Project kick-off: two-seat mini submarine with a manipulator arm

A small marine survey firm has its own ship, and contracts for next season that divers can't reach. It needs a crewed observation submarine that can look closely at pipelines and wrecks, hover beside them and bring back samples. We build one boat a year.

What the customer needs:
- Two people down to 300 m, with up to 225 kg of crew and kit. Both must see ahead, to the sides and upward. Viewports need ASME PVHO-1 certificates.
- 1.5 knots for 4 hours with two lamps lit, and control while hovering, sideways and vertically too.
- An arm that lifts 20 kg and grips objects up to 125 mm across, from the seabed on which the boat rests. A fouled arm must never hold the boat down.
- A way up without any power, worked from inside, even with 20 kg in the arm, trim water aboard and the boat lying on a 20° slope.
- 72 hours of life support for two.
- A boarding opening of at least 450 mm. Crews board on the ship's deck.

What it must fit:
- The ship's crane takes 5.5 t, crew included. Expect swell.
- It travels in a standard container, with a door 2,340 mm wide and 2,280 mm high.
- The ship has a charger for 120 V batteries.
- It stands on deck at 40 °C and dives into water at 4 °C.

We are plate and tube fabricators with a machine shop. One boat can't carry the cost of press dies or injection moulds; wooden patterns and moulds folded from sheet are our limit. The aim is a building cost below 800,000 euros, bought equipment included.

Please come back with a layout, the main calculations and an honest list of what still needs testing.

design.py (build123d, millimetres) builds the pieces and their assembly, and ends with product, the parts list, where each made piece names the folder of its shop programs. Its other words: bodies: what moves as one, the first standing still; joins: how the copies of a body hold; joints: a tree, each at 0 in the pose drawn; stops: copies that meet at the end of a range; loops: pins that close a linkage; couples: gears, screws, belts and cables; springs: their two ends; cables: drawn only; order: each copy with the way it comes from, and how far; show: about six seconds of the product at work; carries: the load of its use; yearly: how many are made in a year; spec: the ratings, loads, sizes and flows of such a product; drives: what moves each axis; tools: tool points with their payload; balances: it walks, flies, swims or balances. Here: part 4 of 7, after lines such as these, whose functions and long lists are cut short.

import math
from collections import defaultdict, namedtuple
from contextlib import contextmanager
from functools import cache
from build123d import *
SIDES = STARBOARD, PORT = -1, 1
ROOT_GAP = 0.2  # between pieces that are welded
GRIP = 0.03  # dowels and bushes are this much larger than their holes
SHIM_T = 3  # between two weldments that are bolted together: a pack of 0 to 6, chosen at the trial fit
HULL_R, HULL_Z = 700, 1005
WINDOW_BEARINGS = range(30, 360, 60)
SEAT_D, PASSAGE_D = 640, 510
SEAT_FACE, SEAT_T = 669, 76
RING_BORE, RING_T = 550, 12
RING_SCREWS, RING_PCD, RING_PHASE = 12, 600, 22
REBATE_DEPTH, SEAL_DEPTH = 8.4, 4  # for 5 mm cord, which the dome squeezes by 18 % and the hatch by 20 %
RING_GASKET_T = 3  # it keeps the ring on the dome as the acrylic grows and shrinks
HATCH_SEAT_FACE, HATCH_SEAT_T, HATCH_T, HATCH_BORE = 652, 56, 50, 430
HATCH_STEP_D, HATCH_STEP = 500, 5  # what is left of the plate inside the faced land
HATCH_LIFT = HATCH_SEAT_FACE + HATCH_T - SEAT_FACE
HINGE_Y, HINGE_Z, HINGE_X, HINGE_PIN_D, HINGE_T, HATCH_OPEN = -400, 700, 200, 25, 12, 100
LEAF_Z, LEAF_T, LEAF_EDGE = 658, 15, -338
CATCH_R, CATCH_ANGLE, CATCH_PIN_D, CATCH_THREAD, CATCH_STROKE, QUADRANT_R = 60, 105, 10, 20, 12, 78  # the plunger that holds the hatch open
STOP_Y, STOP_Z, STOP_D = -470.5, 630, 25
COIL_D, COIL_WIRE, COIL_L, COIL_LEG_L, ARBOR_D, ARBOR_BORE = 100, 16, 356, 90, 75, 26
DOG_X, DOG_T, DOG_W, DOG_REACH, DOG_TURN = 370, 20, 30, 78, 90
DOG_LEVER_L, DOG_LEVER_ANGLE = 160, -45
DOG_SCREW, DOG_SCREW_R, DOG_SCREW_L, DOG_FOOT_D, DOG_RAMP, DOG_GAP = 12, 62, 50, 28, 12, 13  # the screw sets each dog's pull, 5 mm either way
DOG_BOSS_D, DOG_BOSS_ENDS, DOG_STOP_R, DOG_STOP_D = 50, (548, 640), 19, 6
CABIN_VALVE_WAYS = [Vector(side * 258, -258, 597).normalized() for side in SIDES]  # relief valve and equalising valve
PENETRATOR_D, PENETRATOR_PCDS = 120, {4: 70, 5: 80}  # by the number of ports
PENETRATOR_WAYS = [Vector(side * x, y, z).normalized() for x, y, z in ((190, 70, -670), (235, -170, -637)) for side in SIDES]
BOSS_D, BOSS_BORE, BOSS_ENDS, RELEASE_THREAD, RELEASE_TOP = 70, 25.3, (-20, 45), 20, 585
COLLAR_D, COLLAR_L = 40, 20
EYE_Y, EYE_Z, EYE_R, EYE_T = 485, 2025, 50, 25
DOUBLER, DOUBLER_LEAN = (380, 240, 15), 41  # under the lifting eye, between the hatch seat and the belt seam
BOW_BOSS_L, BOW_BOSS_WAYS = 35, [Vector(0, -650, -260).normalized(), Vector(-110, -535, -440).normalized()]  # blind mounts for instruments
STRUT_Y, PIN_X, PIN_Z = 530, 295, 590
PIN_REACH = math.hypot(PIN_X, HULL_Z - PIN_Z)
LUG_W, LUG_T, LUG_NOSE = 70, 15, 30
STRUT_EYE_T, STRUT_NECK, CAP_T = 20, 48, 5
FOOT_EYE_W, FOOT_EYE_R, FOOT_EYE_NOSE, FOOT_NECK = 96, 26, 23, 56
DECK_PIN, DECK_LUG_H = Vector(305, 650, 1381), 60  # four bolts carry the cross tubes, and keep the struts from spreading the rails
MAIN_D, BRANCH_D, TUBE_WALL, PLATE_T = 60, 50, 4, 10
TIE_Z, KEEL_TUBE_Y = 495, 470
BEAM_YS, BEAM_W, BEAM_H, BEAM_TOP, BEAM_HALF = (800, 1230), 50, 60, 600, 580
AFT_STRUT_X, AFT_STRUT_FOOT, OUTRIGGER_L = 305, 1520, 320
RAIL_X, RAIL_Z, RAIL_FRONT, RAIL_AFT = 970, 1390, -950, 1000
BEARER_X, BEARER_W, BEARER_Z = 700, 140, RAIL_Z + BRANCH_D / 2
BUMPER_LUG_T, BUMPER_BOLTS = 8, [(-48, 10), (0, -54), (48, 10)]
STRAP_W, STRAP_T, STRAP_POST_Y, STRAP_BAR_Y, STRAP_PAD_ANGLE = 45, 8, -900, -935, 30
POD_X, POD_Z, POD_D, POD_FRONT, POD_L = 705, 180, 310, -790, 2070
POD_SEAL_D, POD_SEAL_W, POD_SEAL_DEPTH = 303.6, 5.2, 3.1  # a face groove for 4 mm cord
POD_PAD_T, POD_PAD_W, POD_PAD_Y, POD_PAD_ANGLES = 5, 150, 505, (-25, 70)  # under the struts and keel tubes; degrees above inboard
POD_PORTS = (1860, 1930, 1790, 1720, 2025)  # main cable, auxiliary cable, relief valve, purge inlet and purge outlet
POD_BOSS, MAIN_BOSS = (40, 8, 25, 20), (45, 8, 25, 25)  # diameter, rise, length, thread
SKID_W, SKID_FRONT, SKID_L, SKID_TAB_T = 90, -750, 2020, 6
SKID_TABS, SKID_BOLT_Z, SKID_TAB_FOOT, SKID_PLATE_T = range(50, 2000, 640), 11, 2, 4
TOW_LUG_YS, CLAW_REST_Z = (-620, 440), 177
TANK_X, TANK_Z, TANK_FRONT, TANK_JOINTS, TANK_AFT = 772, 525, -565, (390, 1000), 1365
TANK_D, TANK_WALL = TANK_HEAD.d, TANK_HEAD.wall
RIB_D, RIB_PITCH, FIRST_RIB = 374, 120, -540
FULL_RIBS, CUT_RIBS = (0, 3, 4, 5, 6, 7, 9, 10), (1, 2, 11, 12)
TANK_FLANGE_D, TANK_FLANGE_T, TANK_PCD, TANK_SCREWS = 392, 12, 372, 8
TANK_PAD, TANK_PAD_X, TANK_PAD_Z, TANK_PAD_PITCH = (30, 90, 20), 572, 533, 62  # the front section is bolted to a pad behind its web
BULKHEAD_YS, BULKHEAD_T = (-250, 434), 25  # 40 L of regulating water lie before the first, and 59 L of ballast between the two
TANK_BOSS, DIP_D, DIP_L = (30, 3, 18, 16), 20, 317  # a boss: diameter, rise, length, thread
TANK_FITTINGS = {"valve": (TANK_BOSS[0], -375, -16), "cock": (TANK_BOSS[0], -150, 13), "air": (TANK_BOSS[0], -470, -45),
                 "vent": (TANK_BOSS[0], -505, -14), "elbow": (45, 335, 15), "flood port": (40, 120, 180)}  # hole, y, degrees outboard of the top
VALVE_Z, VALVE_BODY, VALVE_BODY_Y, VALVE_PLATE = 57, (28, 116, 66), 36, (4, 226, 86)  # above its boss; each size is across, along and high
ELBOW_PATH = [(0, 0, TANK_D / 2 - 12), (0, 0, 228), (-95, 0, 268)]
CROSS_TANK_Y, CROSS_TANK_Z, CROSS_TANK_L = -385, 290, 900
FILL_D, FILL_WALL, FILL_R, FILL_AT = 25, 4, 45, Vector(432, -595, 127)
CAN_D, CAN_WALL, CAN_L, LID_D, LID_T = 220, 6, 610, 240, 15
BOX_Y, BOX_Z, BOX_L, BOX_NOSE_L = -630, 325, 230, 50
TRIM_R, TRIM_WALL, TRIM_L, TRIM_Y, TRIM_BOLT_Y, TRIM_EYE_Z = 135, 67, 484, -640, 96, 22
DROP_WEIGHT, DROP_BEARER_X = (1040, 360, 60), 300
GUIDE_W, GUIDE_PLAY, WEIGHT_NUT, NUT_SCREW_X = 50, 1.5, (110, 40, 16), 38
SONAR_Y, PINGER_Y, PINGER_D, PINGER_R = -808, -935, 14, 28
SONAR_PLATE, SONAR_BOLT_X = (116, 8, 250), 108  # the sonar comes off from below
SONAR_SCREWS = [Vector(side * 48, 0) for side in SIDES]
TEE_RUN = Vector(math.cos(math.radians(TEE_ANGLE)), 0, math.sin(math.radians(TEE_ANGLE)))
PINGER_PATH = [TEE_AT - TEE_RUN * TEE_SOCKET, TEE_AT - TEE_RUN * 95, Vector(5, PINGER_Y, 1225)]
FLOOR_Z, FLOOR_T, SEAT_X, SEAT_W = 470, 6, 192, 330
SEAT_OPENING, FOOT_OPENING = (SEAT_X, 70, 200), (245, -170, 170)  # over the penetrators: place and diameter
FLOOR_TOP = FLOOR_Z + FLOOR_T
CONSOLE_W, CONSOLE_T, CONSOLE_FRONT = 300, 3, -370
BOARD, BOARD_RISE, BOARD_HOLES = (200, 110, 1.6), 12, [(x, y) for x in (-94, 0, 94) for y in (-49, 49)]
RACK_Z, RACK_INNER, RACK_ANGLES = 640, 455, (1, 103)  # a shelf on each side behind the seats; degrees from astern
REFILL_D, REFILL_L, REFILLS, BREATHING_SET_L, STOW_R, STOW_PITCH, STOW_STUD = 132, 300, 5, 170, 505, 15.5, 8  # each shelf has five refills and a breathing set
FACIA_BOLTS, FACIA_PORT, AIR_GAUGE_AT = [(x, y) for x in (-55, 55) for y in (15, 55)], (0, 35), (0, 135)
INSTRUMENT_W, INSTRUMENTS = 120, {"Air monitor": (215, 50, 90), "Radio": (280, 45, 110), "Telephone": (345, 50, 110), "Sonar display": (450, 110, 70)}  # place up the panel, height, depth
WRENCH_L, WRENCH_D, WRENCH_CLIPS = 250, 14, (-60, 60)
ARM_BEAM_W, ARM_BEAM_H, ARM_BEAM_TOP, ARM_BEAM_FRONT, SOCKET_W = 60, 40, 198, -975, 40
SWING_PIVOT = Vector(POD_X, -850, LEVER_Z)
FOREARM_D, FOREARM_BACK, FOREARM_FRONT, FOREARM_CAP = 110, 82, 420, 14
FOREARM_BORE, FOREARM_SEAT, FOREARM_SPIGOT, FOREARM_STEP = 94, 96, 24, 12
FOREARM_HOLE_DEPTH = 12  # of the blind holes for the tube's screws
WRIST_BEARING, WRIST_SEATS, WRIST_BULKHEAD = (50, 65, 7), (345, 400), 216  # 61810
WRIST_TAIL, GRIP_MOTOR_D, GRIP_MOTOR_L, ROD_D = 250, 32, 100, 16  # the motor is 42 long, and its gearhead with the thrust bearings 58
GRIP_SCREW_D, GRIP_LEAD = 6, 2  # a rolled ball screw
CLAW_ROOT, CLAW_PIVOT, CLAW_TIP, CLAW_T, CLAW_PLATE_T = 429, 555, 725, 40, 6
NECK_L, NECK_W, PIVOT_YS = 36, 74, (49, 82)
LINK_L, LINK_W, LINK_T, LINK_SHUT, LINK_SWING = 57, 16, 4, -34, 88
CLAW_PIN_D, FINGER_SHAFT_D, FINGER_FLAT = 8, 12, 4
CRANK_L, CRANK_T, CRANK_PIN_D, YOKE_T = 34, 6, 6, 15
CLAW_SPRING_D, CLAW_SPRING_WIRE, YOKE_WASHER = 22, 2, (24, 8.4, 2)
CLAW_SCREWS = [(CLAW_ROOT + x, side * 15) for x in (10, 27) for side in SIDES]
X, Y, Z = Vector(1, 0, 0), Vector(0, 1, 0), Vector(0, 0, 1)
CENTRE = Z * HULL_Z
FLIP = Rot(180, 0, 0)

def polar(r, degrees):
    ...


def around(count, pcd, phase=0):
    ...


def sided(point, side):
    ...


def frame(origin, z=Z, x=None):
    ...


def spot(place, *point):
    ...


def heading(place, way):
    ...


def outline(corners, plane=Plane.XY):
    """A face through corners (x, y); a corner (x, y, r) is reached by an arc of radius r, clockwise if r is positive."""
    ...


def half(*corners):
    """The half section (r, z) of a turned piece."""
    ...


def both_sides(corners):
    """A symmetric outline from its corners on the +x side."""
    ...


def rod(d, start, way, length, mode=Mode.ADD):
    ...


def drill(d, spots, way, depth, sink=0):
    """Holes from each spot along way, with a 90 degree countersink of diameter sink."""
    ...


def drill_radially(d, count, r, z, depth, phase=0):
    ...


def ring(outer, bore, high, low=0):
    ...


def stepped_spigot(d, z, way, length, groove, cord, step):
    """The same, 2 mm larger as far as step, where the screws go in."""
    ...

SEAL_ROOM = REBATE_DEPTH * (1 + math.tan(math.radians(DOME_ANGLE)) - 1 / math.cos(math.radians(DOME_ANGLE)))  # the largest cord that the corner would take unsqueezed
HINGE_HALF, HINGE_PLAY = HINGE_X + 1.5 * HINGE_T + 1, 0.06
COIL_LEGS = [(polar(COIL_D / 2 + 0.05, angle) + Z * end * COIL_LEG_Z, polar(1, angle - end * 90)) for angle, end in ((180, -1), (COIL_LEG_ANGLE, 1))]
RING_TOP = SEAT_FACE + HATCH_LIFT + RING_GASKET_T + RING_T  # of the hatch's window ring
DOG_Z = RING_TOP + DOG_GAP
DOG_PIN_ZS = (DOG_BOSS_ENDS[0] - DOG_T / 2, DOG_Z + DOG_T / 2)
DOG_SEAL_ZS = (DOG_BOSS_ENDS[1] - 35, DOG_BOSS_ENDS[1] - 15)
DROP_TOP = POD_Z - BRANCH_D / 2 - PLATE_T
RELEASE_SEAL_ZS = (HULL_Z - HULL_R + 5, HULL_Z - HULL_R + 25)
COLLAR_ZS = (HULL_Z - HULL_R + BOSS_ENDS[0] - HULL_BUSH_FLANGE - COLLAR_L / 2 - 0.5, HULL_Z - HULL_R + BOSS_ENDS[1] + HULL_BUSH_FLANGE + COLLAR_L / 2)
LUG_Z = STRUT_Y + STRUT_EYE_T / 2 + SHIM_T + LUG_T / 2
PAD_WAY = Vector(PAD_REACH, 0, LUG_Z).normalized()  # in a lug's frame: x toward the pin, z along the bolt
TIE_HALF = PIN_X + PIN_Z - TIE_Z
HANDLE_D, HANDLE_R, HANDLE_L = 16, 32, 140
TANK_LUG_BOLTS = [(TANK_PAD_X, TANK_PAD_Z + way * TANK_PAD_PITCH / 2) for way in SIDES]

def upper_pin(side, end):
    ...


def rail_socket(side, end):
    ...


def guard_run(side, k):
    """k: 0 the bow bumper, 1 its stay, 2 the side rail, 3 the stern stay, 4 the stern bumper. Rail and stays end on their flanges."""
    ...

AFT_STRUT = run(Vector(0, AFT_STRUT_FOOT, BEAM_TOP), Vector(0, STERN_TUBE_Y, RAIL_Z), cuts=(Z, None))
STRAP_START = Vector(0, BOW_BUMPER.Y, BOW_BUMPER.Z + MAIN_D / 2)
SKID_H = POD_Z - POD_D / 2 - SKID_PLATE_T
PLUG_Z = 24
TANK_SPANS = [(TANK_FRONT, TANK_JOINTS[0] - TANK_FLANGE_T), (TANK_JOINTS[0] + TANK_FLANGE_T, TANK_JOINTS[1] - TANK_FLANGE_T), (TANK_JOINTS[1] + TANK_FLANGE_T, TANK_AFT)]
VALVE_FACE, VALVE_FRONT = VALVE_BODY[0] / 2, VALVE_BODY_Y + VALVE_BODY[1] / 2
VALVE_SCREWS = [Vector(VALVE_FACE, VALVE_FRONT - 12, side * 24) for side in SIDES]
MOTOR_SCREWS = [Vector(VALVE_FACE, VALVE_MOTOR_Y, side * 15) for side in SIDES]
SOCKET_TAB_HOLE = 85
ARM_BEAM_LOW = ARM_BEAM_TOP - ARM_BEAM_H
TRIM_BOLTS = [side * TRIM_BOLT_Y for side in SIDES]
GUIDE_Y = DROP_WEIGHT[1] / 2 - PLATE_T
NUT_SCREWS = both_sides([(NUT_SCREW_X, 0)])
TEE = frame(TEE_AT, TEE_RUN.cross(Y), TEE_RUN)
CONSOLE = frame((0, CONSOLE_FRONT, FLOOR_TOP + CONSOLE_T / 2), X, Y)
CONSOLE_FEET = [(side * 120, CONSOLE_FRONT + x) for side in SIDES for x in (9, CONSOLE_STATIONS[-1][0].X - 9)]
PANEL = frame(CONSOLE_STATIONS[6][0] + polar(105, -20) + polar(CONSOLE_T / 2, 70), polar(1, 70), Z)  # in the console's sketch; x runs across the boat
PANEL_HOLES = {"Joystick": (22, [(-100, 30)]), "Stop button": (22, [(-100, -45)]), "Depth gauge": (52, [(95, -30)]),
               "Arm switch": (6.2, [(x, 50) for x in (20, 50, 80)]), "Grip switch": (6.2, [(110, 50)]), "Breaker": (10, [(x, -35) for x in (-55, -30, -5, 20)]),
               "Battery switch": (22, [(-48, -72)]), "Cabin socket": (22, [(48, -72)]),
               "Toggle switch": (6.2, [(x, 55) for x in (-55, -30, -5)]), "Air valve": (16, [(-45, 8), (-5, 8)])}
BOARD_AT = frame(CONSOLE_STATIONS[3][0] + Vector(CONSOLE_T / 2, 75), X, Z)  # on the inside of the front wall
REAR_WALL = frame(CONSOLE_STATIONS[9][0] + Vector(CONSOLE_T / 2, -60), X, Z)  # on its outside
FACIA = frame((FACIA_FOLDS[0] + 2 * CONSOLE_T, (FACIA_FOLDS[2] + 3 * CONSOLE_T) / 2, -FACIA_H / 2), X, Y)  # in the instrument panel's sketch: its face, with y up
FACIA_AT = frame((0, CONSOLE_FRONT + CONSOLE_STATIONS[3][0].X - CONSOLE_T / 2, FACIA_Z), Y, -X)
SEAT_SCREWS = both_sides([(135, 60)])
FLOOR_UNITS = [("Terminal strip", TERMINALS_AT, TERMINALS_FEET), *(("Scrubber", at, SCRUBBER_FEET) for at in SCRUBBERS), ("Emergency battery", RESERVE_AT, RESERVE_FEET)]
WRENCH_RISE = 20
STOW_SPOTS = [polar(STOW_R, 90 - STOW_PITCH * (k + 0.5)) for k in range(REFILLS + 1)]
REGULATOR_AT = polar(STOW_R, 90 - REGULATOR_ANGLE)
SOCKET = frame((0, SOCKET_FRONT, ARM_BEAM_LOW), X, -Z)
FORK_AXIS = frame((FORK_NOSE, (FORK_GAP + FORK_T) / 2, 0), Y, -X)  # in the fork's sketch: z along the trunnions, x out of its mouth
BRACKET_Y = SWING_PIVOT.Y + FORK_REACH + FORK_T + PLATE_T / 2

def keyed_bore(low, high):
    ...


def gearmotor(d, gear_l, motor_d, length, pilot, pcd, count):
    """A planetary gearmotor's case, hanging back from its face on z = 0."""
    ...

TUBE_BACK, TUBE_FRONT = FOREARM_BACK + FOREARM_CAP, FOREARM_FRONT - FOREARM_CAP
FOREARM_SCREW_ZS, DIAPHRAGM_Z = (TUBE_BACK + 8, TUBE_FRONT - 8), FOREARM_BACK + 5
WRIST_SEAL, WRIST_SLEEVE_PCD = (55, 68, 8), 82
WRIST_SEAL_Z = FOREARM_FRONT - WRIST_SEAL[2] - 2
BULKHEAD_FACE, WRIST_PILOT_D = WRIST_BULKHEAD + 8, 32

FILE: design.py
@cache
def make_wrist_housing():
    r, seat, width = FOREARM_D / 2, WRIST_BEARING[1] / 2, WRIST_BEARING[2]
    with BuildPart() as p:
        revolve(half((WRIST_SEAL[1] / 2 + 0.5, FOREARM_FRONT), (r - 2, FOREARM_FRONT), (r, FOREARM_FRONT - 2), (r, TUBE_FRONT), *stepped_spigot(FOREARM_SEAT, TUBE_FRONT, -1, FOREARM_SPIGOT, 17, 2, FOREARM_STEP),
                     (46, TUBE_FRONT - FOREARM_SPIGOT), (46, BULKHEAD_FACE), (36, BULKHEAD_FACE), (36, WRIST_SEATS[0] - 1), (seat + 0.5, WRIST_SEATS[0] - 1), (seat, WRIST_SEATS[0] - 0.5),
                     (seat, WRIST_SEATS[0] + width), (seat - 2, WRIST_SEATS[0] + width), (seat - 2, WRIST_SEATS[1]), (seat, WRIST_SEATS[1]), (seat, WRIST_SEAL_Z),
                     (WRIST_SEAL[1] / 2, WRIST_SEAL_Z), (WRIST_SEAL[1] / 2, FOREARM_FRONT - 1)), Axis.Z)
        drill_radially(5, 4, FOREARM_SEAT / 2 + 1, FOREARM_SCREW_ZS[1], FOREARM_HOLE_DEPTH, 45)
        drill(4, [at + Z * BULKHEAD_FACE for at in around(4, WRIST_SLEEVE_PCD, 45)], Z, 14)
        drill(6, [(46, 0, WRIST_TAIL + 50)], -X, 12)  # oil passage
    return p.part


@cache
def make_wrist_bulkhead():
    with BuildPart() as p:
        add(ring(92, WRIST_PILOT_D, BULKHEAD_FACE, WRIST_BULKHEAD))
        drill(4.5, [at + Z * WRIST_BULKHEAD for at in around(4, WRIST_SLEEVE_PCD, 45)], Z, 8)
        drill(5.5, [at + Z * BULKHEAD_FACE for at in around(4, 50)], -Z, 8, sink=11.4)
        drill(8, [(34.5, 0, WRIST_BULKHEAD)], Z, 8)  # for the slip ring's leads
    return p.part


@cache
def make_wrist_motor():
    return gearmotor(60, 58, 48, 112, WRIST_PILOT_D - 0.1, 50, 4)


GRIP_FACE = WRIST_TAIL + GRIP_MOTOR_L
TAIL_PCD, TAIL_T = 41, 5


@cache
def make_wrist_spindle():
    r, rod_r, front = WRIST_BEARING[0] / 2, ROD_D / 2 + 0.05, WRIST_SEATS[1] + WRIST_BEARING[2]
    with BuildPart() as p:
        revolve(half((GRIP_MOTOR_D / 2, WRIST_TAIL), (r - 1, WRIST_TAIL), (r, WRIST_TAIL + 1), (r, front), (WRIST_SEAL[0] / 2 - 0.5, front), (WRIST_SEAL[0] / 2, front + 2), (WRIST_SEAL[0] / 2, FOREARM_FRONT + 1),
                     (39, FOREARM_FRONT + 1), (39, CLAW_ROOT), (rod_r, CLAW_ROOT), (rod_r, CLAW_ROOT - 6), (rod_r + 1.55, CLAW_ROOT - 6), (rod_r + 1.55, CLAW_ROOT - 8.7), (rod_r, CLAW_ROOT - 8.7),
                     (rod_r, CLAW_ROOT - 30), (12, CLAW_ROOT - 30), (12, GRIP_FACE), (GRIP_MOTOR_D / 2, GRIP_FACE)), Axis.Z)
        drill(4, [at + Z * WRIST_TAIL for at in around(4, TAIL_PCD, 45)], Z, 14)
        drill(6, [(side * 32, 0, CLAW_ROOT) for side in SIDES], -Z, 8)
        drill(5, [(r, 0, sum(WRIST_SEATS) / 2)], -X, 15)  # oil passage to the push rod
    return p.part


@cache
def make_spindle_spacer():
    return ring(55, 51, WRIST_SEATS[0], WRIST_TAIL)


@cache
def make_spindle_tail():
    back = BULKHEAD_FACE + 1
    with BuildPart() as p:
        revolve(half((0, back), (11.5, back), (12, back + 0.5), (12, WRIST_TAIL - TAIL_T), (27.5, WRIST_TAIL - TAIL_T), (27.5, WRIST_TAIL), (0, WRIST_TAIL)), Axis.Z)
        keyed_bore(back, WRIST_TAIL)
        drill(3, [(-14, 0, WRIST_TAIL)], -Z, TAIL_T)  # for the grip motor's leads
        drill(4.5, [at + Z * (WRIST_TAIL - TAIL_T) for at in around(4, TAIL_PCD, 45)], Z, TAIL_T, sink=9.2)
    return p.part


@cache
def make_grip_motor():
    with BuildPart() as p:
        revolve(half((0, WRIST_TAIL), (GRIP_MOTOR_D / 2 - 0.05, WRIST_TAIL), (GRIP_MOTOR_D / 2 - 0.05, GRIP_FACE), (GRIP_SCREW_D / 2 + 0.1, GRIP_FACE), (GRIP_SCREW_D / 2 + 0.1, GRIP_FACE - 10), (0, GRIP_FACE - 10)), Axis.Z)
    return p.part


# Claw

CRANK_SHUT = -90 - LINK_SWING / 2
YOKE_X = CLAW_PIVOT + polar(CRANK_L, CRANK_SHUT).X
GRIP_STROKE = -2 * polar(CRANK_L, CRANK_SHUT).X
ROD_BACK, YOKE_BACK, GRIP_NUT_L, GRIP_NUT_NOSE = GRIP_FACE + 4, YOKE_X - 24, 16, 6
NUT_SEAT, ROD_HOLLOW = GRIP_NUT_L + GRIP_NUT_NOSE + 3, 72
NECK_FRONT, ROD_FRONT = CLAW_ROOT + NECK_L, YOKE_BACK - YOKE_WASHER[2]
JAW_PINS = [Vector(CLAW_PIVOT, y) + polar(LINK_L, LINK_SHUT) for y in PIVOT_YS]


@cache
def make_push_rod():
    """The ball nut screws into its back; the screw runs on into the bore behind it."""
    r = ROD_D / 2
    with BuildPart() as p:
        revolve(half((6.1, ROD_BACK), (r - 0.5, ROD_BACK), (r, ROD_BACK + 0.5), (r, ROD_FRONT - 1), (r - 1, ROD_FRONT), (3.1, ROD_FRONT), (3.1, YOKE_BACK + 0.5), (4, YOKE_BACK + 0.5), (4, YOKE_BACK + 10), (3.2, YOKE_BACK + 11),
                     (0, YOKE_BACK + 11), (0, ROD_BACK + ROD_HOLLOW), (4.5, ROD_BACK + ROD_HOLLOW), (4.5, ROD_BACK + NUT_SEAT), (5, ROD_BACK + NUT_SEAT),
                     (5, ROD_BACK + GRIP_NUT_L), (6.1, ROD_BACK + GRIP_NUT_L)), Axis.Z)
    return p.part


@cache
def make_claw_spring():
    """It takes up the backlash, and helps the jaws open when the motor has no current: 93 N shut, 34 N open. The coil is drawn as a plain tube."""
    return ring(CLAW_SPRING_D, CLAW_SPRING_D - 2 * CLAW_SPRING_WIRE, ROD_FRONT - NECK_FRONT)


@cache
def make_claw_neck():
    inner = CLAW_T / 2 - CLAW_PLATE_T
    with BuildPart() as p:
        with Locations((CLAW_ROOT, 0, 0)):
            Box(NECK_L, NECK_W, 2 * inner, align=(Align.MIN, Align.CENTER, Align.CENTER))
        drill(ROD_D + 0.5, [(CLAW_ROOT, 0, 0)], X, NECK_L)
        drill(6.6, [(CLAW_ROOT, side * 32, 0) for side in SIDES], X, NECK_L)
        drill(5, [(x, y, inner) for x, y in CLAW_SCREWS], -Z, 2 * inner)
    return p.part


@cache
def make_claw_plate():
    """Its outer face, with two sunk panels, looks up."""
    edge = [(CLAW_ROOT, NECK_W / 2), (CLAW_ROOT + NECK_L + 8, NECK_W / 2), (CLAW_PIVOT - 8, PIVOT_YS[1] + 12), (CLAW_PIVOT + 11, PIVOT_YS[1] + 12)]
    with BuildPart() as p:
        with BuildSketch() as s:
            add(outline([*edge, *[(x, -y) for x, y in edge[::-1]]]))
            fillet(s.vertices().filter_by(lambda v: v.X > CLAW_ROOT + 1), 9)
        extrude(amount=CLAW_PLATE_T)
        with BuildSketch(Plane.XY.offset(CLAW_PLATE_T)) as panels:
            for side in SIDES:
                add(outline([(CLAW_ROOT + NECK_L + 2, side * 4), (CLAW_PIVOT - 12, side * 4), (CLAW_PIVOT - 12, side * 78), (CLAW_ROOT + NECK_L + 2, side * 24)]))
            fillet(panels.vertices(), 6)
        extrude(amount=-1.5, mode=Mode.SUBTRACT)
        drill(5.5, [(x, y, CLAW_PLATE_T) for x, y in CLAW_SCREWS], -Z, CLAW_PLATE_T, sink=11.4)
        for y, d in zip(PIVOT_YS, (FINGER_SHAFT_D + 0.1, CLAW_PIN_D)):
            drill(d, [(CLAW_PIVOT, side * y, 0) for side in SIDES], Z, CLAW_PLATE_T)
    return p.part


@cache
def make_jaw():
    """With the other jaw, its notch holds a cable."""
    back = JAW_PINS[0].X - 10
    with BuildPart() as p:
        with BuildSketch() as s:
            Polygon((back, 6), (back + 10, 0), (635, 0), (650, 7), (665, 0), (CLAW_TIP, 0), (CLAW_TIP, 17), (back + 22, JAW_PINS[1].Y + 10), (back, JAW_PINS[1].Y + 10), align=None)
            fillet(s.vertices().filter_by(lambda v: v.Y > 20), 8)
            fillet(s.vertices().filter_by(lambda v: v.X == 650), 6)
        extrude(amount=CLAW_T / 2, both=True)
        drill(CLAW_PIN_D, [at + Z * CLAW_T / 2 for at in JAW_PINS], -Z, CLAW_T)
    return p.part


def link(length, width, t, hole, flat=None):
    """From the origin along x. With flat, the hole at the origin has a flat on that side, for the finger shaft."""
    with BuildPart() as p:
        with BuildSketch():
            with Locations((length / 2, 0)):
                SlotCenterToCenter(length, width)
            if flat is not None:
                Circle(FINGER_SHAFT_D / 2 + 4.5)
            with BuildSketch(mode=Mode.SUBTRACT):
                Circle((CLAW_PIN_D if flat is None else FINGER_SHAFT_D + 0.1) / 2)
                if flat is not None:
                    with Locations(polar(FINGER_FLAT + 5.1, flat)):
                        Rectangle(10, 20, rotation=flat, mode=Mode.SUBTRACT)
        extrude(amount=t / 2, both=True)
        drill(hole, [(length, 0, t)], -Z, 2 * t)
    return p.part


@cache
def make_outer_link():
    return link(LINK_L, LINK_W, LINK_T, CLAW_PIN_D)


@cache
def make_drive_link():
    return link(LINK_L, LINK_W, LINK_T, CLAW_PIN_D, 180)


@cache
def make_crank():
    return link(CRANK_L, 14, CRANK_T, CRANK_PIN_D - GRIP, 180 + LINK_SHUT - CRANK_SHUT)


LINK_Z = CLAW_T / 2 + 0.2 + LINK_T / 2
LINK_OUT = LINK_Z + LINK_T / 2


@cache
def make_finger_shaft():
    with BuildPart() as p:
        Cylinder(FINGER_SHAFT_D / 2, 2 * LINK_OUT)
        with Locations((-FINGER_FLAT, 0, 0)):
            Box(5, 20, 2 * LINK_OUT, align=(Align.MAX, Align.CENTER, Align.CENTER), mode=Mode.SUBTRACT)
        for side in SIDES:
            drill(5, [(0, 0, side * LINK_OUT)], -Z * side, 13)
    return p.part


@cache
def make_claw_pin():
    r, clip = CLAW_PIN_D / 2 - 0.03, -LINK_OUT - 0.1
    with BuildPart() as p:
        revolve(half((0, LINK_OUT + 3), (5.5, LINK_OUT + 3), (6.5, LINK_OUT + 2), (6.5, LINK_OUT), (r, LINK_OUT), (r, clip), (3, clip), (3, clip - 0.75), (r, clip - 0.75), (r, clip - 2.2), (r - 0.5, clip - 2.7), (0, clip - 2.7)), Axis.Z)
    return p.part


@cache
def make_yoke():
    """The crank pins run in its two slots."""
    with BuildPart() as p:
        with BuildSketch() as s:
            Polygon((YOKE_BACK, -10), (YOKE_X - 10, -31), (YOKE_X + 9, -31), (YOKE_X + 9, 31), (YOKE_X - 10, 31), (YOKE_BACK, 10), align=None)
            with Locations([(YOKE_X, side * 34) for side in SIDES]):
                SlotCenterToCenter(40, CRANK_PIN_D + 0.1, rotation=90, mode=Mode.SUBTRACT)
        extrude(amount=YOKE_T / 2, both=True)
        drill(8, [(YOKE_BACK, 0, 0)], X, 19)
    return p.part


@cache
def make_grip_screw():
    with BuildPart() as p:
        rod(GRIP_SCREW_D, (0, 0, GRIP_FACE - 9.9), Z, ROD_BACK + ROD_HOLLOW - 2 - GRIP_FACE + 9.9)
    return p.part


@cache
def make_grip_nut():
    with BuildPart() as p:
        add(ring(12, GRIP_SCREW_D + 0.1, GRIP_NUT_L))
        add(ring(10, GRIP_SCREW_D + 0.1, GRIP_NUT_L + GRIP_NUT_NOSE, GRIP_NUT_L))
    return p.part


# Placing the pieces, in the order in which they go together

AT, BODIES = defaultdict(list), defaultdict(list)
JOINS, JOINTS, STOPS, LOOPS, COUPLES, DRIVES, SPRINGS, ORDER = [], [], [], [], [], [], [], []
benches = [ORDER]
HERE = Location()


def xyz(vector):
    return [round(v, 4) + 0 for v in Vector(vector)]


def place(name, places, body="boat", **joins):
    """Sets copies of a piece on a body and gives their names. Each is joined to all the copies named, as weld=[...]."""
    places = places if isinstance(places, list) else [places]
    copies = [f"{name}-{len(AT[name]) + k + 1}" for k in range(len(places))]
    AT[name] += places
    BODIES[body] += copies
    JOINS.extend([copy, other, kind] for kind, others in joins.items() for other in others for copy in copies)
    return copies


def put(copies, way, travel, then=()):
    """A step of the assembly: the way out from its place, and any further moves."""
    way = Vector(way).normalized()
    benches[-1].append({"put": copies, **({"path": [xyz(way * travel), *map(xyz, then)]} if then else {"from": xyz(way), "travel": travel})})


def fit(name, places, travel, way=Z, body="boat", out=None, then=(), **joins):
    """Places copies and puts them on: each from way in its own frame, or all from out in the boat's."""
    copies, ways = place(name, places, body, **joins), defaultdict(list)
    for copy, at in zip(copies, AT[name][-len(copies):]):
        ways[tuple(xyz(out or heading(at, way)))].append(copy)
    for direction, together in ways.items():
        put(together, direction, travel, then)
    return copies


def screws(name, places, body="boat", spare=2, then=()):
    return fit(name, places, int(name.split("x")[-1]) + spare, body=body, then=then)


def bolt_through(name, middle, grip, then=()):
    screws(name, middle * Pos(0, 0, grip / 2), spare=8, then=then)
    fit(f"Lock nut {name.split()[-1].split('x')[0]}", middle * FLIP * Pos(0, 0, grip / 2), max(14, int(name.split("x")[-1]) - grip + 3), then=then)


def pattern(at, spots, z=0):
    return [at * Pos(Vector(point) + Z * z) for point in spots]


@contextmanager
def aside(name, way, travel, then=()):
    """What is fitted inside is built on a bench of its own, then put on as one."""
    benches.append([])
    yield
    ORDER.append({"group": name, "steps": benches.pop()})
    put([f"@{name}"], way, travel, then)


def joint(name, kind, on, at, axis=Z, moves=None, **more):
    JOINTS.append({"name": name, "type": kind, "on": on, "moves": moves or name, "at": xyz(at.position), "axis": xyz(heading(at, axis)), **more})


def across(side, y, x=0, z=0):
    """For a plate drawn with x outboard and y up."""
    return frame((x, y, z), -Y * side, X * side)


def along(x, y=0, z=0):
    """For a plate drawn with x aft and y up."""
    return frame((x, y, z), X, Y)


def side_name(side):
    return "Port" if side == PORT else "Starboard"


# Lower frame


def pod_axis(side):
    return frame((side * POD_X, POD_FRONT, POD_Z), Y, -X * side)


def pod_ends(side):
    return [pod_axis(side) * FLIP, pod_axis(side) * Pos(0, 0, POD_L)]


def pod_ports(side, rise=POD_BOSS[1]):
    return [pod_axis(side) * frame((POD_D / 2 + rise, 0, z), X) for z in POD_PORTS]

def weld_pod(side):
    shell = fit("Pod shell", pod_axis(side), 10)
    fit("Pod flange", pod_ends(side), 30, weld=shell)
    fit("Main boss", pod_ports(side, 0)[0], 25, weld=shell)
    fit("Pod boss", pod_ports(side, 0)[1:], 25, weld=shell)
    middle = polar(1, sum(POD_PAD_ANGLES) / 2)
    pads = fit("Pod pad", [frame((side * POD_X, end * POD_PAD_Y, POD_Z), Y, (-side * middle.X, 0, middle.Y)) for end in SIDES], 20, X, weld=shell)
    fit("Tow lug", [across(side, y, side * POD_X, POD_Z) for y in TOW_LUG_YS], 60, X, weld=shell)
    plate = fit("Skid plate", frame((side * POD_X, SKID_FRONT, SKID_H), Z, Y), 30, -Z, weld=shell)
    for face in SIDES:
        fit("Skid tab", [frame((side * POD_X + face * SKID_W / 2, SKID_FRONT + y, SKID_TAB_FOOT), X * face, Z) for y in SKID_TABS], 30, -X, weld=plate)
    return shell, dict(zip(SIDES, pads))


def lower_lug(side, end):
    return frame(CENTRE, Y * end, (side * PIN_X, 0, PIN_Z - HULL_Z))


def strut_way(side):
    return Vector(side, 0, -1).normalized()


def weld_a_frame(end):
    tie, struts = fit("Tie", frame((-TIE_HALF, end * STRUT_Y, TIE_Z), X), 10), {}
    for side in SIDES:
        eye = frame((side * PIN_X, end * STRUT_Y, PIN_Z), Y * side, strut_way(side))
        struts[side] = fit("Strut", eye * Pos(FOOT_NECK + CAP_T, 0, 0), 90, out=X * side, weld=tie)
        cap = fit("Strut cap", frame(spot(eye, FOOT_NECK, 0, 0), strut_way(side)), 10, -Z, weld=struts[side])
        fit("Foot eye", eye, 10, -X, weld=cap)
        if end < 0:
            fit("Handle", frame(spot(eye, FOOT_NECK + 18, 0, 0) - Y * MAIN_D / 2, -Y, strut_way(side)), 10, weld=struts[side])
    return tie, struts


def tank_axis(side):
    return frame((side * TANK_X, 0, TANK_Z), Y, Z)


def on_tank(side, fitting, r=TANK_D / 2 + TANK_BOSS[1]):
    """On a boss in the shell, with z out of it and x toward starboard."""
    d, y, angle = TANK_FITTINGS[fitting]
    return tank_axis(side) * Rot(0, 0, side * angle) * frame((r, 0, y), X, -Y)


def tank_plug(side, end, rise):
    return tank_axis(side) * frame((TANK_D / 2 + rise, 0, TANK_FRONT - PLUG_Z if end < 0 else TANK_AFT + PLUG_Z), X)


TANK_LUG_Y = -STRUT_Y + PLATE_T + TANK_PAD[2] + SHIM_T


def weld_tank_section(side, k):
    axis, (front, back) = tank_axis(side), TANK_SPANS[k]
    shell = fit((f"{side_name(side)} tank shell", "Middle tank shell", "Aft tank shell")[k], axis, 10)
    if k < len(BULKHEAD_YS):
        fit("Bulkhead", axis * Pos(0, 0, BULKHEAD_YS[k]), BULKHEAD_YS[k] - front + BULKHEAD_T + 5, -Z, weld=shell)
    for n in sorted(FULL_RIBS + CUT_RIBS):
        y = FIRST_RIB + n * RIB_PITCH
        if front < y < back:
            fit("Cut rib" if n in CUT_RIBS else "Rib", axis * Pos(0, 0, y) * Rot(0, 0, side * 112 if n in CUT_RIBS else 0), back - y + 10, weld=shell)
    fore = fit("Tapped flange" if k else "Tank head", axis * Pos(0, 0, front) * FLIP, 10, weld=shell)
    aft = fit("Tank flange" if k < 2 else "Tank head", axis * Pos(0, 0, back), 10, weld=shell)
    if k != 1:
        fit("Tank boss", tank_plug(side, k - 1, 0), 20, weld=aft if k else fore)
    if k == 0:
        fit("Tank lug", across(side, TANK_LUG_Y), 30, -X, weld=shell)
        fit("Vent elbow", on_tank(side, "elbow", 0) * Rot(0, 0, 90 + 90 * side), 30, weld=shell)
        fit("Hose union", vent_mouth(side), 20, weld=[f"Vent elbow-{len(AT['Vent elbow'])}"])
        fit("Tank boss", [on_tank(side, port, TANK_D / 2) for port in ("cock", "air", "vent")], 20, weld=shell)
        seat = on_tank(side, "valve", TANK_D / 2)
        with aside(f"{side_name(side)} dip tube".lower(), heading(seat, Z), DIP_L + 25):
            fit("Dip tube", seat * Pos(0, 0, TANK_BOSS[1] - TANK_BOSS[2]), 10, -Z, weld=fit("Tank boss", seat, 10, weld=shell))
    return shell


def build_tank(side, supports):
    """Only the middle section is welded to the frame. The two ends are bolted to it, and come off for new seals and for inspection."""
    axis, outboard = tank_axis(side), Vector(side, 0, 0.4).normalized() * 150
    with aside(f"{side_name(side)} tank middle".lower(), outboard, 150):
        shell = weld_tank_section(side, 1)
    JOINS.extend([support, shell[0], "weld"] for support in supports)
    seals = [axis * Pos(0, 0, y - POD_SEAL_DEPTH / 2) for y in TANK_JOINTS]
    with aside(f"{side_name(side)} tank front".lower(), -Y, SHIM_T - 0.5, [outboard]):
        weld_tank_section(side, 0)
        fit("O-ring 340x4", seals[0], 10)
    fit("O-ring 340x4", seals[1], 10)
    with aside(f"{side_name(side)} tank aft".lower(), Y, 10, [outboard]):
        weld_tank_section(side, 2)
    for y in TANK_JOINTS:
        for at in around(TANK_SCREWS, TANK_PCD):
            inboard = at.Y * side < 1 and at.X > -TANK_D / 2
            screws("Cap screw M8x25", axis * Pos(at + Z * (y - TANK_FLANGE_T)) * FLIP, then=[-X * side * 250] * inboard)
    for (x, z), way in zip(TANK_LUG_BOLTS, SIDES):
        at = frame((side * x, TANK_LUG_Y + PLATE_T / 2, z), Y)
        fit("Tank shim", at * Pos(0, 0, -PLATE_T - SHIM_T), 60, out=Vector(-side * 0.4, 0, way))
        fit("Washer M10", at, 10)
        screws("Bolt M10x25", at * Pos(0, 0, 2))


def vent_mouth(side):
    return on_tank(side, "elbow", 0) * Rot(0, 0, 90 + 90 * side) * frame(ELBOW_PATH[-1], Vector(ELBOW_PATH[-1]) - Vector(ELBOW_PATH[-2]))


def cock_at(side):
    return on_tank(side, "cock") * Rot(0, 0, 90 * side)


def valve_at(side):
    """At the valve's middle height, with x outboard and y forward."""
    return on_tank(side, "valve") * Pos(0, 0, VALVE_Z) * Rot(0, 90 + 90 * side, 0)


def fit_tank_valves(side):
    """After the welding, so that no seal is scorched."""
    fit("Tank plug", [tank_plug(side, end, TANK_BOSS[1]) for end in SIDES], 20)
    fit("Vent valve", vent_mouth(side) * Pos(0, 0, 50), 35)
    fit("Cock", cock_at(side), 20)
    fit("Check union", on_tank(side, "air"), 20)
    fit("Tank vent", on_tank(side, "vent"), 20)
    body, valve = on_tank(side, "valve") * Pos(0, 0, VALVE_Z), valve_at(side)
    put(place("Flood valve", body) + place("Valve motor", valve) + place("Valve union", valve * frame(Y * VALVE_FRONT, Y, Z)), heading(body, Z), 20)
    fit("Valve plate", valve, 10, X)
    screws("Cap screw M5x10", [valve * frame(at + X * VALVE_PLATE[0], X) for at in VALVE_SCREWS + MOTOR_SCREWS])


def build_lower_frame():
    pods, pads = {}, {}
    with aside("starboard pod", -X, 10):
        pods[STARBOARD], pads[STARBOARD] = weld_pod(STARBOARD)
    keels = fit("Keel tube", [frame((0, end * KEEL_TUBE_Y, POD_Z), Y, X) for end in SIDES], 20, X)
    with aside("port pod", X, 20):
        pods[PORT], pads[PORT] = weld_pod(PORT)
    JOINS.extend([keel, pads[side][end], "weld"] for side in SIDES for end, keel in zip(SIDES, keels))
    for side in SIDES:
        bearer = fit("Weight bearer", frame((side * DROP_BEARER_X, -KEEL_TUBE_Y - 25, DROP_TOP), Z, Y), 20, -Z, weld=keels)
        fit("Weight guide", [frame((side * DROP_BEARER_X, end * GUIDE_Y, DROP_TOP), Y * end, -Z) for end in SIDES], 10, X, weld=bearer)
    saddles = fit("Bow tank saddle", [along(side * 330) for side in SIDES], 40, out=Vector(0, 1, 1), weld=keels[:1])
    with aside("bow tank", (0, 1, 1.3), 60):
        axis = frame((0, CROSS_TANK_Y, CROSS_TANK_Z), X, -Z)
        shell = fit("Bow tank shell", axis, 10)
        fit("Bow tank head", [end * Pos(0, 0, CROSS_TANK_L / 2 + ROOT_GAP) for end in (axis, axis * FLIP)], 10, weld=shell)
    JOINS.extend([shell[0], saddle, "weld"] for saddle in saddles)
    fit("Fill pipe", HERE, 20, -Z, weld=shell)
    fit("Fill cap", frame(FILL_AT, -Y), 25)
    ties, supports = {}, defaultdict(list)
    for end, name in zip(SIDES, ("fore frame", "aft frame")):
        with aside(name, Z, 60):
            ties[end], struts = weld_a_frame(end)
        for side in SIDES:
            JOINS.append([struts[side][0], pads[side][end], "weld"])
            supports[side] += fit("Tank web", across(side, end * STRUT_Y), 30, out=Vector(side, 0, 1), weld=struts[side])
            if end < 0:
                fit("Tank pad", frame((side * TANK_PAD_X, -STRUT_Y + PLATE_T / 2, TANK_PAD_Z), Y, X), 10, weld=supports[side])
    for y, face in zip(BEAM_YS, (1, -1)):
        saddles = [fit("Tank saddle", across(side, y + face * (BEAM_W + PLATE_T) / 2), 40, out=Vector(-side, 0, 1), weld=pods[side])[0] for side in SIDES]
        beam = fit("Bottle beam", along(0, y, BEAM_TOP - BEAM_H / 2), 70, Y, weld=saddles)
        for side, saddle in zip(SIDES, saddles):
            supports[side].append(saddle)
    for side in SIDES:
        outrigger = fit("Outrigger", frame((side * AFT_STRUT_X, BEAM_YS[1] + (BEAM_W + OUTRIGGER_L) / 2, BEAM_TOP - BEAM_H / 2), Y, -X), 10, weld=beam)
        fit("Aft strut", Pos(side * AFT_STRUT_X, 0, 0) * AFT_STRUT.place, 10, weld=outrigger)
        if side == STARBOARD:
            fit("Socket tab", SOCKET_TAB, 10, weld=outrigger)
        build_tank(side, supports[side][1:3])
    arm_beam = fit("Arm beam", HERE, 30, out=Vector(0, -1, 0.4), weld=keels[:1])
    fit("Arm socket", SOCKET, 10, -Z, out=-Z, weld=arm_beam)
    fit("Trim weight", Pos(0, TRIM_Y, ARM_BEAM_LOW) * FLIP, 20, out=Vector(0, 0, -1))
    screws("Bolt M12x60", [Pos(0, TRIM_Y + y, ARM_BEAM_TOP) for y in TRIM_BOLTS])
    with aside("junction box", -Y, 300):
        shell = fit("Box shell", BOX, 10)
        fit("Box nose", BOX * Pos(0, 0, BOX_L), 10, weld=shell)
        fit("Mouth ring", BOX * FLIP, 10, weld=shell)
        fit("Box hanger", [along(side * 70) for side in SIDES], 60, Y, weld=ties[-1] + shell)
        close_junction_box()
    bracket = fit("Jack bracket", across(PORT, BRACKET_Y, POD_X), 30, Y, weld=pods[PORT])
    fit("Swing fork", frame(SWING_PIVOT, Z, -Y) * FORK_AXIS.inverse(), 10, out=-Y, weld=bracket)
    fit("Charging socket", CHARGING_SOCKET, 20)
    for side in SIDES:
        fit_tank_valves(side)
        fit("Skid", frame((side * POD_X, SKID_FRONT, SKID_H / 2), Y, -X), 30, out=-Z)
        for y in SKID_TABS:
            bolt_through("Bolt M8x120", frame((side * POD_X, SKID_FRONT + y, SKID_BOLT_Z), X * side), SKID_W + 2 * SKID_TAB_T)


BOX = frame((BOX_L / 2 + 5, BOX_Y, BOX_Z), -X, Y)
SOCKET_TAB = frame((-AFT_STRUT_X - BEAM_W / 2, BEAM_YS[1] + BEAM_W / 2 + OUTRIGGER_L, BEAM_TOP - BEAM_H / 2), Y, X)
CHARGING_SOCKET = SOCKET_TAB * Pos(SOCKET_TAB_HOLE, 0, PLATE_T)


# Pressure hull

WINDOWS = [frame(CENTRE, polar(1, az - 90), polar(1, az)) for az in WINDOW_BEARINGS]
HATCH = Pos(CENTRE + Z * HATCH_LIFT)
HINGE = along(0, HINGE_Y, HULL_Z + HINGE_Z)
HATCH_HANDLES = [frame(CENTRE + Vector(0, HATCH_BORE / 2 + 5, HATCH_SEAT_FACE - HATCH_STEP), -Z, X) * Pos(-HANDLE_L / 2, 0, 0),  # inside and outside
                 frame(CENTRE + polar(math.sqrt((SEAT_D / 2) ** 2 - ((HANDLE_L - HANDLE_D) / 2) ** 2), 45) + Z * (HATCH_SEAT_FACE + HATCH_T / 2), polar(1, 45), polar(1, 135)) * Pos(-HANDLE_L / 2, 0, 0)]
PENETRATORS = [frame(CENTRE + way * HULL_R, way, X - way * way.X) for way in PENETRATOR_WAYS]
HULL_PORTS = [["Gland M16"] * 3 + ["Valve gland"]] * 2 + [["Pipe union"] * 4, ["Pipe union", "Pipe union", "Aerial gland", "Aerial gland", "Pipe union"]]
OXYGEN_PORTS = {STARBOARD: (2, 1), PORT: (3, 1)}  # plate and port


def hull_glands(plate):
    ports = len(HULL_PORTS[plate])
    return pattern(PENETRATORS[plate], around(ports, PENETRATOR_PCDS[ports]), 15)


def upper_lug(side, end):
    """Its bolt stands square to the strut, and leans upward."""
    pin, strut = (upper_pin(side, end) - CENTRE).normalized(), (rail_socket(side, end) - upper_pin(side, end)).normalized()
    level = (strut - pin * strut.dot(pin)).normalized()
    rise = pin.cross(level) * side * -end
    lean = -STRUT_Y / PIN_REACH * strut.dot(pin) / strut.dot(level)
    bolt = (pin * STRUT_Y + (level * lean + rise * math.sqrt(1 - lean ** 2)) * PIN_REACH).normalized()
    return frame(CENTRE, bolt, pin - bolt * pin.dot(bolt))


def pad_at(lug):
    return lug * frame(PAD_WAY * HULL_R, PAD_WAY)


def deck_pin(side, end):
    return Vector(side * DECK_PIN.X, end * DECK_PIN.Y, DECK_PIN.Z)


def dog_axis(side):
    """x points at the hatch."""
    return frame(CENTRE + X * side * DOG_X, Z, -X * side)


def cabin_valve(way, rise=POD_BOSS[1]):
    return frame(CENTRE + way * (HULL_R + rise), way)


def weld_sphere():
    bottom = fit("Bottom cap", Pos(CENTRE) * FLIP, 10)
    fit("Release boss", Pos(0, 0, HULL_Z - HULL_R), 50, -Z, weld=bottom)
    fit("Penetrator", PENETRATORS[:3], 30, weld=bottom)
    fit("Gauge penetrator", PENETRATORS[3], 30, weld=bottom)
    fit("Floor", Pos(0, 0, FLOOR_Z), 140, weld=bottom)
    petals = []
    for k, at in enumerate(WINDOWS):
        with aside(f"petal {k + 1}", heading(at, Z), 120):
            petals += fit("Petal", at, 10, weld=bottom + petals[-1:] + petals[:len(petals) // 5])
            fit("Window seat", at, 60, weld=petals[-1:])
    for side, behind in zip(SIDES, (petals[3:5], petals[1:3])):
        middle = sided(polar(1, 90 - sum(RACK_ANGLES) / 2), side)
        fit("Rack", frame(Z * (RACK_Z + FLOOR_T / 2), Z * side, X * side), 60, out=Z, then=[-middle * 380, Z * 790], weld=behind)
    with aside("top cap", Z, 60):
        top = fit("Top cap", Pos(CENTRE), 10, weld=petals)
        fit("Dog boss", [dog_axis(side) * Rot(0, 0, DOG_LEVER_ANGLE + DOG_TURN / 2) for side in SIDES], 70, weld=top)
        fit("Hull boss", [cabin_valve(way, 0) for way in CABIN_VALVE_WAYS], 25, weld=top)
        fit("Hatch seat", Pos(CENTRE), 60, weld=top)
    brackets = fit("Hinge bracket", [along(side * (HINGE_X + HINGE_T + 1), 0, HULL_Z) for side in SIDES], 30, Y, weld=top)
    fit("Stop bar", along(0, STOP_Y, HULL_Z + STOP_Z), 2 * HINGE_HALF + 20, weld=brackets)
    doubler = fit("Eye doubler", Pos(CENTRE) * Rot(-DOUBLER_LEAN, 0, 0), 30, weld=top)
    eye = fit("Lifting eye", along(0, 0, HULL_Z), 30, out=Vector(0, 1, 1), weld=doubler)
    fit("Eye gusset", [across(side, EYE_Y, 0, HULL_Z) for side in SIDES], 30, X + Y, weld=eye + doubler)
    for way, shell in zip(BOW_BOSS_WAYS, (petals[:1], bottom)):
        fit("Bow boss", frame(CENTRE + way * HULL_R, way), 10, weld=shell)
    pads = {}
    for side in SIDES:
        for end in SIDES:
            petal = min(range(len(WINDOWS)), key=lambda k: (spot(WINDOWS[k], 0, 0, HULL_R) - pad_at(upper_lug(side, end)).position).length)
            pads[side, end] = fit("Pad", pad_at(upper_lug(side, end)), 10, weld=[petals[petal]])
            petal = min(range(len(WINDOWS)), key=lambda k: (spot(WINDOWS[k], 0, 0, HULL_R) - pad_at(lower_lug(side, end)).position).length)
            pad = fit("Pad", pad_at(lower_lug(side, end)), 10, weld=[petals[petal]])
            lug = lower_lug(side, end) * Pos(0, 0, LUG_Z)
            fit("Foot lug", lug if heading(lug, Y).Z > 0 else lug * FLIP, 10, out=heading(lug, PAD_WAY), weld=pad)
            petal = min(range(len(WINDOWS)), key=lambda k: (spot(WINDOWS[k], 0, 0, HULL_R) - deck_pin(side, end)).length)
            fit("Deck lug", frame((side * (DECK_PIN.X - PLATE_T / 2), 0, HULL_Z), X * end, Y * end), 20, X, weld=[petals[petal]])
    return pads


def bolt_lugs(lug, spare=2):
    """Each shim pack is slid in sideways, between the lug and its strut's eye."""
    for side in SIDES:
        for end in SIDES:
            at = lug(side, end) * Pos(PIN_REACH, 0, LUG_Z)
            fit("Lug shim", at * Pos(0, 0, -LUG_T / 2 - SHIM_T), 60, Y * side * end, then=[heading(at, Z) * spare])
            fit("Washer M16", at * Pos(0, 0, LUG_T / 2), 5 + spare)
            screws("Bolt M16x40", at * Pos(0, 0, LUG_T / 2 + 3), spare=spare)


def glaze(at, body="boat"):
    fit("O-ring 556x5", at * Pos(0, 0, SEAT_FACE - REBATE_DEPTH + SEAL_ROOM / 2), 10, body=body)
    fit("Dome", at, 40, body=body)
    fit("Window gasket", at * Pos(0, 0, SEAT_FACE), 90, body=body)
    fit("Window ring", at * Pos(0, 0, SEAT_FACE + RING_GASKET_T), 90, body=body)
    screws("Sunk screw M8x30", pattern(at, around(RING_SCREWS, RING_PCD, RING_PHASE), SEAT_FACE + RING_GASKET_T + RING_T), body)


def to_hatch(at):
    """From a place in the cabin up to the middle, and out."""
    return [Z * 200, (-at.position.X, -at.position.Y, 0), Z * 1100]


def build_console():
    console, board = fit("Console", CONSOLE, 10), CONSOLE * BOARD_AT
    with aside("relay board", -Z, 150):
        fit("Relay board", board * Pos(0, 0, BOARD_RISE), 10)
        fit("Board spacer", pattern(board, BOARD_HOLES), 10, -Z)
        screws("Cap screw M3x8", pattern(board, BOARD_HOLES, BOARD_RISE + BOARD[2]))
    screws("Cap screw M3x8", [at * FLIP for at in pattern(board, BOARD_HOLES, -CONSOLE_T)])
    facia = fit("Instrument panel", FACIA_AT * FACIA.inverse(), 10, -X)
    for at in pattern(FACIA_AT, FACIA_BOLTS):
        bolt_through("Cap screw M6x16", at * FLIP, 2 * CONSOLE_T)
    for name, (d, spots) in PANEL_HOLES.items():
        fit(name, pattern(CONSOLE * PANEL, spots), 50, snap=console)
    fit("Air gauge", pattern(FACIA_AT, [AIR_GAUGE_AT]), 50, snap=facia)
    for name, (y, height, depth) in INSTRUMENTS.items():
        fit(name, FACIA_AT * Pos(0, y, 0), depth + 10, snap=facia)
    return fit("Tool clip", pattern(CONSOLE * REAR_WALL, [(x, 0) for x in WRENCH_CLIPS]), 10, snap=console)


def on_rack(side, point):
    return Pos(sided(point, side) + Z * (RACK_Z + FLOOR_T))


def furnish_cabin():
    for side, rack in zip(SIDES, ("Rack-1", "Rack-2")):
        for k, point in enumerate(STOW_SPOTS):
            at = on_rack(side, point)
            fit("Scrubber refill" if k < REFILLS else "Breathing set", at, 12, then=[(-at.position.X, -at.position.Y, 0), Z * 1100])
        at = on_rack(side, REGULATOR_AT)
        fit("Oxygen valve", at, 50, then=to_hatch(at), snap=[rack])
    for name, unit, feet in FLOOR_UNITS:
        fit(name, unit, 10, then=to_hatch(unit))
        for at in pattern(unit, around(2, 2 * feet, 90), 3):
            screws("Cap screw M6x10", at, then=[Z * 350, *to_hatch(at)])
    with aside("console", Z, 10, to_hatch(CONSOLE * Pos(128, 0, 0))):
        clips = build_console()
    for at in pattern(Pos(0, 0, FLOOR_TOP), CONSOLE_FEET, CONSOLE_T):
        screws("Cap screw M6x10", at, then=[Z * 250, *to_hatch(at)])
    wall = CONSOLE * REAR_WALL
    fit("Wrench", wall * frame((-WRENCH_L / 2 - 20, 0, WRENCH_RISE), X, Y), 20, out=Y, then=to_hatch(wall), snap=clips)
    for side in SIDES:
        lid = Pos(side * FOOT_OPENING[0], FOOT_OPENING[1], FLOOR_TOP)
        fit("Floor lid", lid, 150, then=to_hatch(lid), rests=["Floor-1"])
    for side in SIDES:
        seat = Pos(side * SEAT_X, 0, FLOOR_TOP)
        fit("Seat", seat, 150, then=[(0, -200, 100), (-side * SEAT_X, 0, 0), (0, 0, 300), (0, 108, 0), (0, 0, 800)])
        for at in pattern(seat, SEAT_SCREWS, 10):
            screws("Cap screw M6x16", at, then=[(0, 0, 150), (0, -60, 0), *to_hatch(at)])


def hull_valve(plate, n):
    """On the inside of a port; its nipple looks toward the console, or an oxygen valve's toward its rack."""
    turn = (160, 20) if (plate, n) in OXYGEN_PORTS.values() else (20, 180)
    return hull_glands(plate)[n] * Rot(0, 0, turn[plate - 2]) * Pos(0, 0, -40) * FLIP


def fit_penetrations():
    """Each gland is the size of its cable; each pipe has a union outside and a stop valve inside."""
    for plate, fittings in enumerate(HULL_PORTS):
        for n, name in enumerate(fittings):
            fit(name, hull_glands(plate)[n], 22)
            if name == "Pipe union":
                fit("Hull valve", hull_valve(plate, n), 20, then=[X * math.copysign(10, PENETRATOR_WAYS[plate].X), Z * 100, *to_hatch(hull_valve(plate, n))])
    for name, way in zip(("Cabin relief valve", "Equalising valve"), CABIN_VALVE_WAYS):
        fit(name, cabin_valve(way), 55)


def cross_pin(at, z, length=COLLAR_D):
    return at * frame((0, -length / 2, z), Y)


def fit_release_screw():
    keel = Pos(0, 0, HULL_Z - HULL_R)
    fit("Release bush", keel * Pos(0, 0, BOSS_ENDS[0]), 15, -Z, press=["Release boss-1"])
    fit("Release bush", keel * Pos(0, 0, BOSS_ENDS[1]) * FLIP, 1500, -Z, press=["Release boss-1"])
    with aside("release screw", Z, 1700):
        screw = fit("Release screw", HERE, 10, body="release")
        fit("Release collar", Pos(0, 0, COLLAR_ZS[1]), 240, body="release")
        fit("Dowel 8x40", cross_pin(HERE, COLLAR_ZS[1]), 45, body="release", press=screw)
        fit("O-ring 20x3", [Pos(0, 0, z) for z in RELEASE_SEAL_ZS], 200, -Z, "release")
    fit("Release collar", Pos(0, 0, COLLAR_ZS[0]), 190, -Z, "release")
    fit("Dowel 8x40", cross_pin(HERE, COLLAR_ZS[0]), 45, body="release", press=screw)
    joint("release", "hinge", "boat", Pos(0, 0, COLLAR_ZS[1]))


def hang_drop_weight():
    at = Pos(0, 0, DROP_TOP - DROP_WEIGHT[2])
    with aside("drop weight", -Z, 50):
        fit("Drop weight", at, 10, body="drop weight")
        nut = fit("Weight nut", Pos(0, 0, DROP_TOP), 10, body="drop weight")
        screws("Shoulder screw M12x32", pattern(HERE, NUT_SCREWS, DROP_TOP + WEIGHT_NUT[2]), "drop weight")
    joint("drop weight", "slide", "boat", at, -Z, range=[0, 50], comes_out=True)
    COUPLES.append({"follows": "drop weight", "drive": "release", "ratio": 2.5 / 360, "between": [nut[0], "Release screw-1"]})


def fit_dog(side):
    """The seal's push keeps it shut by friction, and at depth so does the sea's push on its spindle."""
    name, axis = f"{side_name(side)} dog".lower(), dog_axis(side)
    z, window = lambda height: axis * Pos(0, 0, height), [-Z * 200, -X * side * 150, -Z * 330, X * side * 700]
    stop = fit("Dowel 6x26", axis * Pos(polar(DOG_STOP_R, 180 + DOG_LEVER_ANGLE + DOG_TURN / 2) + Z * (DOG_BOSS_ENDS[0] - 14)), 15, -Z, then=window, press=[f"Dog boss-{1 + (side == PORT)}"])
    fit("Dog sleeve", z(DOG_BOSS_ENDS[1]), 10, body=name)
    with aside(name, Z, 220):
        spindle = fit("Dog spindle", axis, 10, body=name)
        fit("Dog", z(DOG_Z), 50, body=name)
        fit("Dog screw", z(RING_TOP) * Pos(DOG_SCREW_R, 0, 0), 40, -Z, name)
        fit("Nut M12", z(DOG_Z + DOG_T) * Pos(DOG_SCREW_R, 0, 0), 20, body=name)
        fit("Dowel 8x40", cross_pin(axis, DOG_PIN_ZS[1]), 50, body=name, press=spindle)
        seals = fit("O-ring 20x3", [z(height) for height in DOG_SEAL_ZS], 110, -Z, name)
    lever = fit("Dog lever", z(DOG_BOSS_ENDS[0] - DOG_T), 30, -Z, name, then=window)
    fit("Dowel 8x40", cross_pin(axis * Rot(0, 0, DOG_LEVER_ANGLE), DOG_PIN_ZS[0]), 50, body=name, then=window, press=spindle)
    joint(name, "hinge", "boat", z(DOG_BOSS_ENDS[1]), range=[0, DOG_TURN], holds_by=[seals[0], f"Dog boss-{1 + (side == PORT)}"])
    STOPS.extend({"joint": name, "at": at, "between": lever + stop} for at in (0, DOG_TURN))
    return name

def hang_hatch():
    fit("O-ring 560x5", Pos(0, 0, HULL_Z + HATCH_SEAT_FACE - SEAL_DEPTH / 2), 10, glue=["Hatch seat-1"])
    with aside("hatch", Z, 150):
        hatch = fit("Hatch ring", HATCH, 10, body="hatch")
        leaf = fit("Hinge leaf", Pos(CENTRE + Z * LEAF_Z), 20, -Y, "hatch", weld=hatch)
        lugs = [fit("Hatch lug", HINGE * Pos(0, 0, side * HINGE_X), 10, Z * side, "hatch", weld=leaf)[0] for side in SIDES]
        fit("Handle", HATCH_HANDLES, 10, body="hatch", weld=hatch)
        for side, lug in zip(SIDES, lugs):
            fit("Hinge bush", HINGE * Pos(0, 0, side * HINGE_X), 15, Z * side, "hatch", press=[lug])
        glaze(HATCH, "hatch")
    undogged = {fit_dog(side): DOG_TURN for side in SIDES}
    with aside("hatch spring", (0, -0.2, 1), 100):
        spring = fit("Hatch spring", HINGE, 10)
        fit("Spring arbor", HINGE, 360)
    fit("Hinge pin", HINGE, 2 * HINGE_HALF + 10)
    ends = [HINGE * Pos(0, 0, HINGE_HALF), HINGE * FLIP * Pos(0, 0, HINGE_HALF)]
    fit("Pin washer", ends, 10)
    screws("Bolt M8x16", [at * Pos(0, 0, 3) for at in ends])
    catch = HINGE * Pos(polar(CATCH_R, CATCH_ANGLE) + Z * HINGE_HALF)
    plunger = place("Hatch catch", catch) + place("Catch pin", catch, "catch pin")
    put(plunger, X, 20)
    joint("hatch", "hinge", "boat", HINGE, range=[0, HATCH_OPEN], after=undogged, holds_by=[plunger[1], lugs[1]])
    joint("catch pin", "slide", "boat", catch, -Z, range=[0, CATCH_STROKE], after={**undogged, "hatch": HATCH_OPEN})
    STOPS.append({"joint": "hatch", "at": HATCH_OPEN, "between": [lugs[0], "Stop bar-1"]})
    on_bar, on_leaf = (xyz(spot(HINGE, start + way * COIL_LEG_L)) for start, way in COIL_LEGS)
    SPRINGS.append({"copy": spring[0], "from": ["boat", on_bar], "to": ["hatch", on_leaf]})


# Deck


def canister_at(x, y):
    return Pos(x, y, BEARER_Z - LID_T - CAN_L)


def bumper_joint(side, end):
    """Between the two flanges; z points at the bumper."""
    return frame((side * RAIL_X, RAIL_FRONT if end < 0 else RAIL_AFT, RAIL_Z), Y * end, -X * end)


def bolt_bumper(end, name):
    with aside(f"{name} bumper", Y * end, 450):
        bumper = fit(f"{name.title()} bumper", guard_run(PORT, 2 + 2 * end).place, 10)
        for side in SIDES:
            stay = fit(f"{side_name(side)} {name} stay", guard_run(side, 2 + end).place, 20, -Z * end, weld=bumper)
            fit("Bumper lug", bumper_joint(side, end) * Pos(0, 0, BUMPER_LUG_T / 2), 10, -Z, weld=stay)
        if end < 0:
            fit("Strap tab", frame(STRAP_START + Y * STRAP_T / 2 - Z * ROOT_GAP, Y, Z), 10, X, weld=bumper)
    for side in SIDES:
        for at in pattern(bumper_joint(side, end), BUMPER_BOLTS):
            bolt_through("Bolt M10x30", at, 2 * BUMPER_LUG_T)


def hang_sonar(stem):
    width, t, length = SONAR_PLATE
    at = Pos(0, SONAR_Y, BEARER_Z)
    with aside("sonar", -Z, 60, [-Y * 500]):
        fit("Sonar", at * Pos(0, 0, -t), 10)
        fit("Sonar plate", at * Pos(0, 0, -t), 10)
        screws("Sunk screw M8x16", pattern(at, SONAR_SCREWS))
    screws("Bolt M8x16", [bolt * FLIP for bolt in pattern(at, both_sides([(SONAR_BOLT_X, 0)]), -t)])
    pipe = fit("Pinger pipe", HERE, 40, -TEE_RUN, crimp=fit("Pinger tee", TEE, 40, -Z, crimp=stem))
    fit("Pinger", frame(PINGER_PATH[-1], PINGER_PATH[-1] - PINGER_PATH[-2]), 20, crimp=pipe)
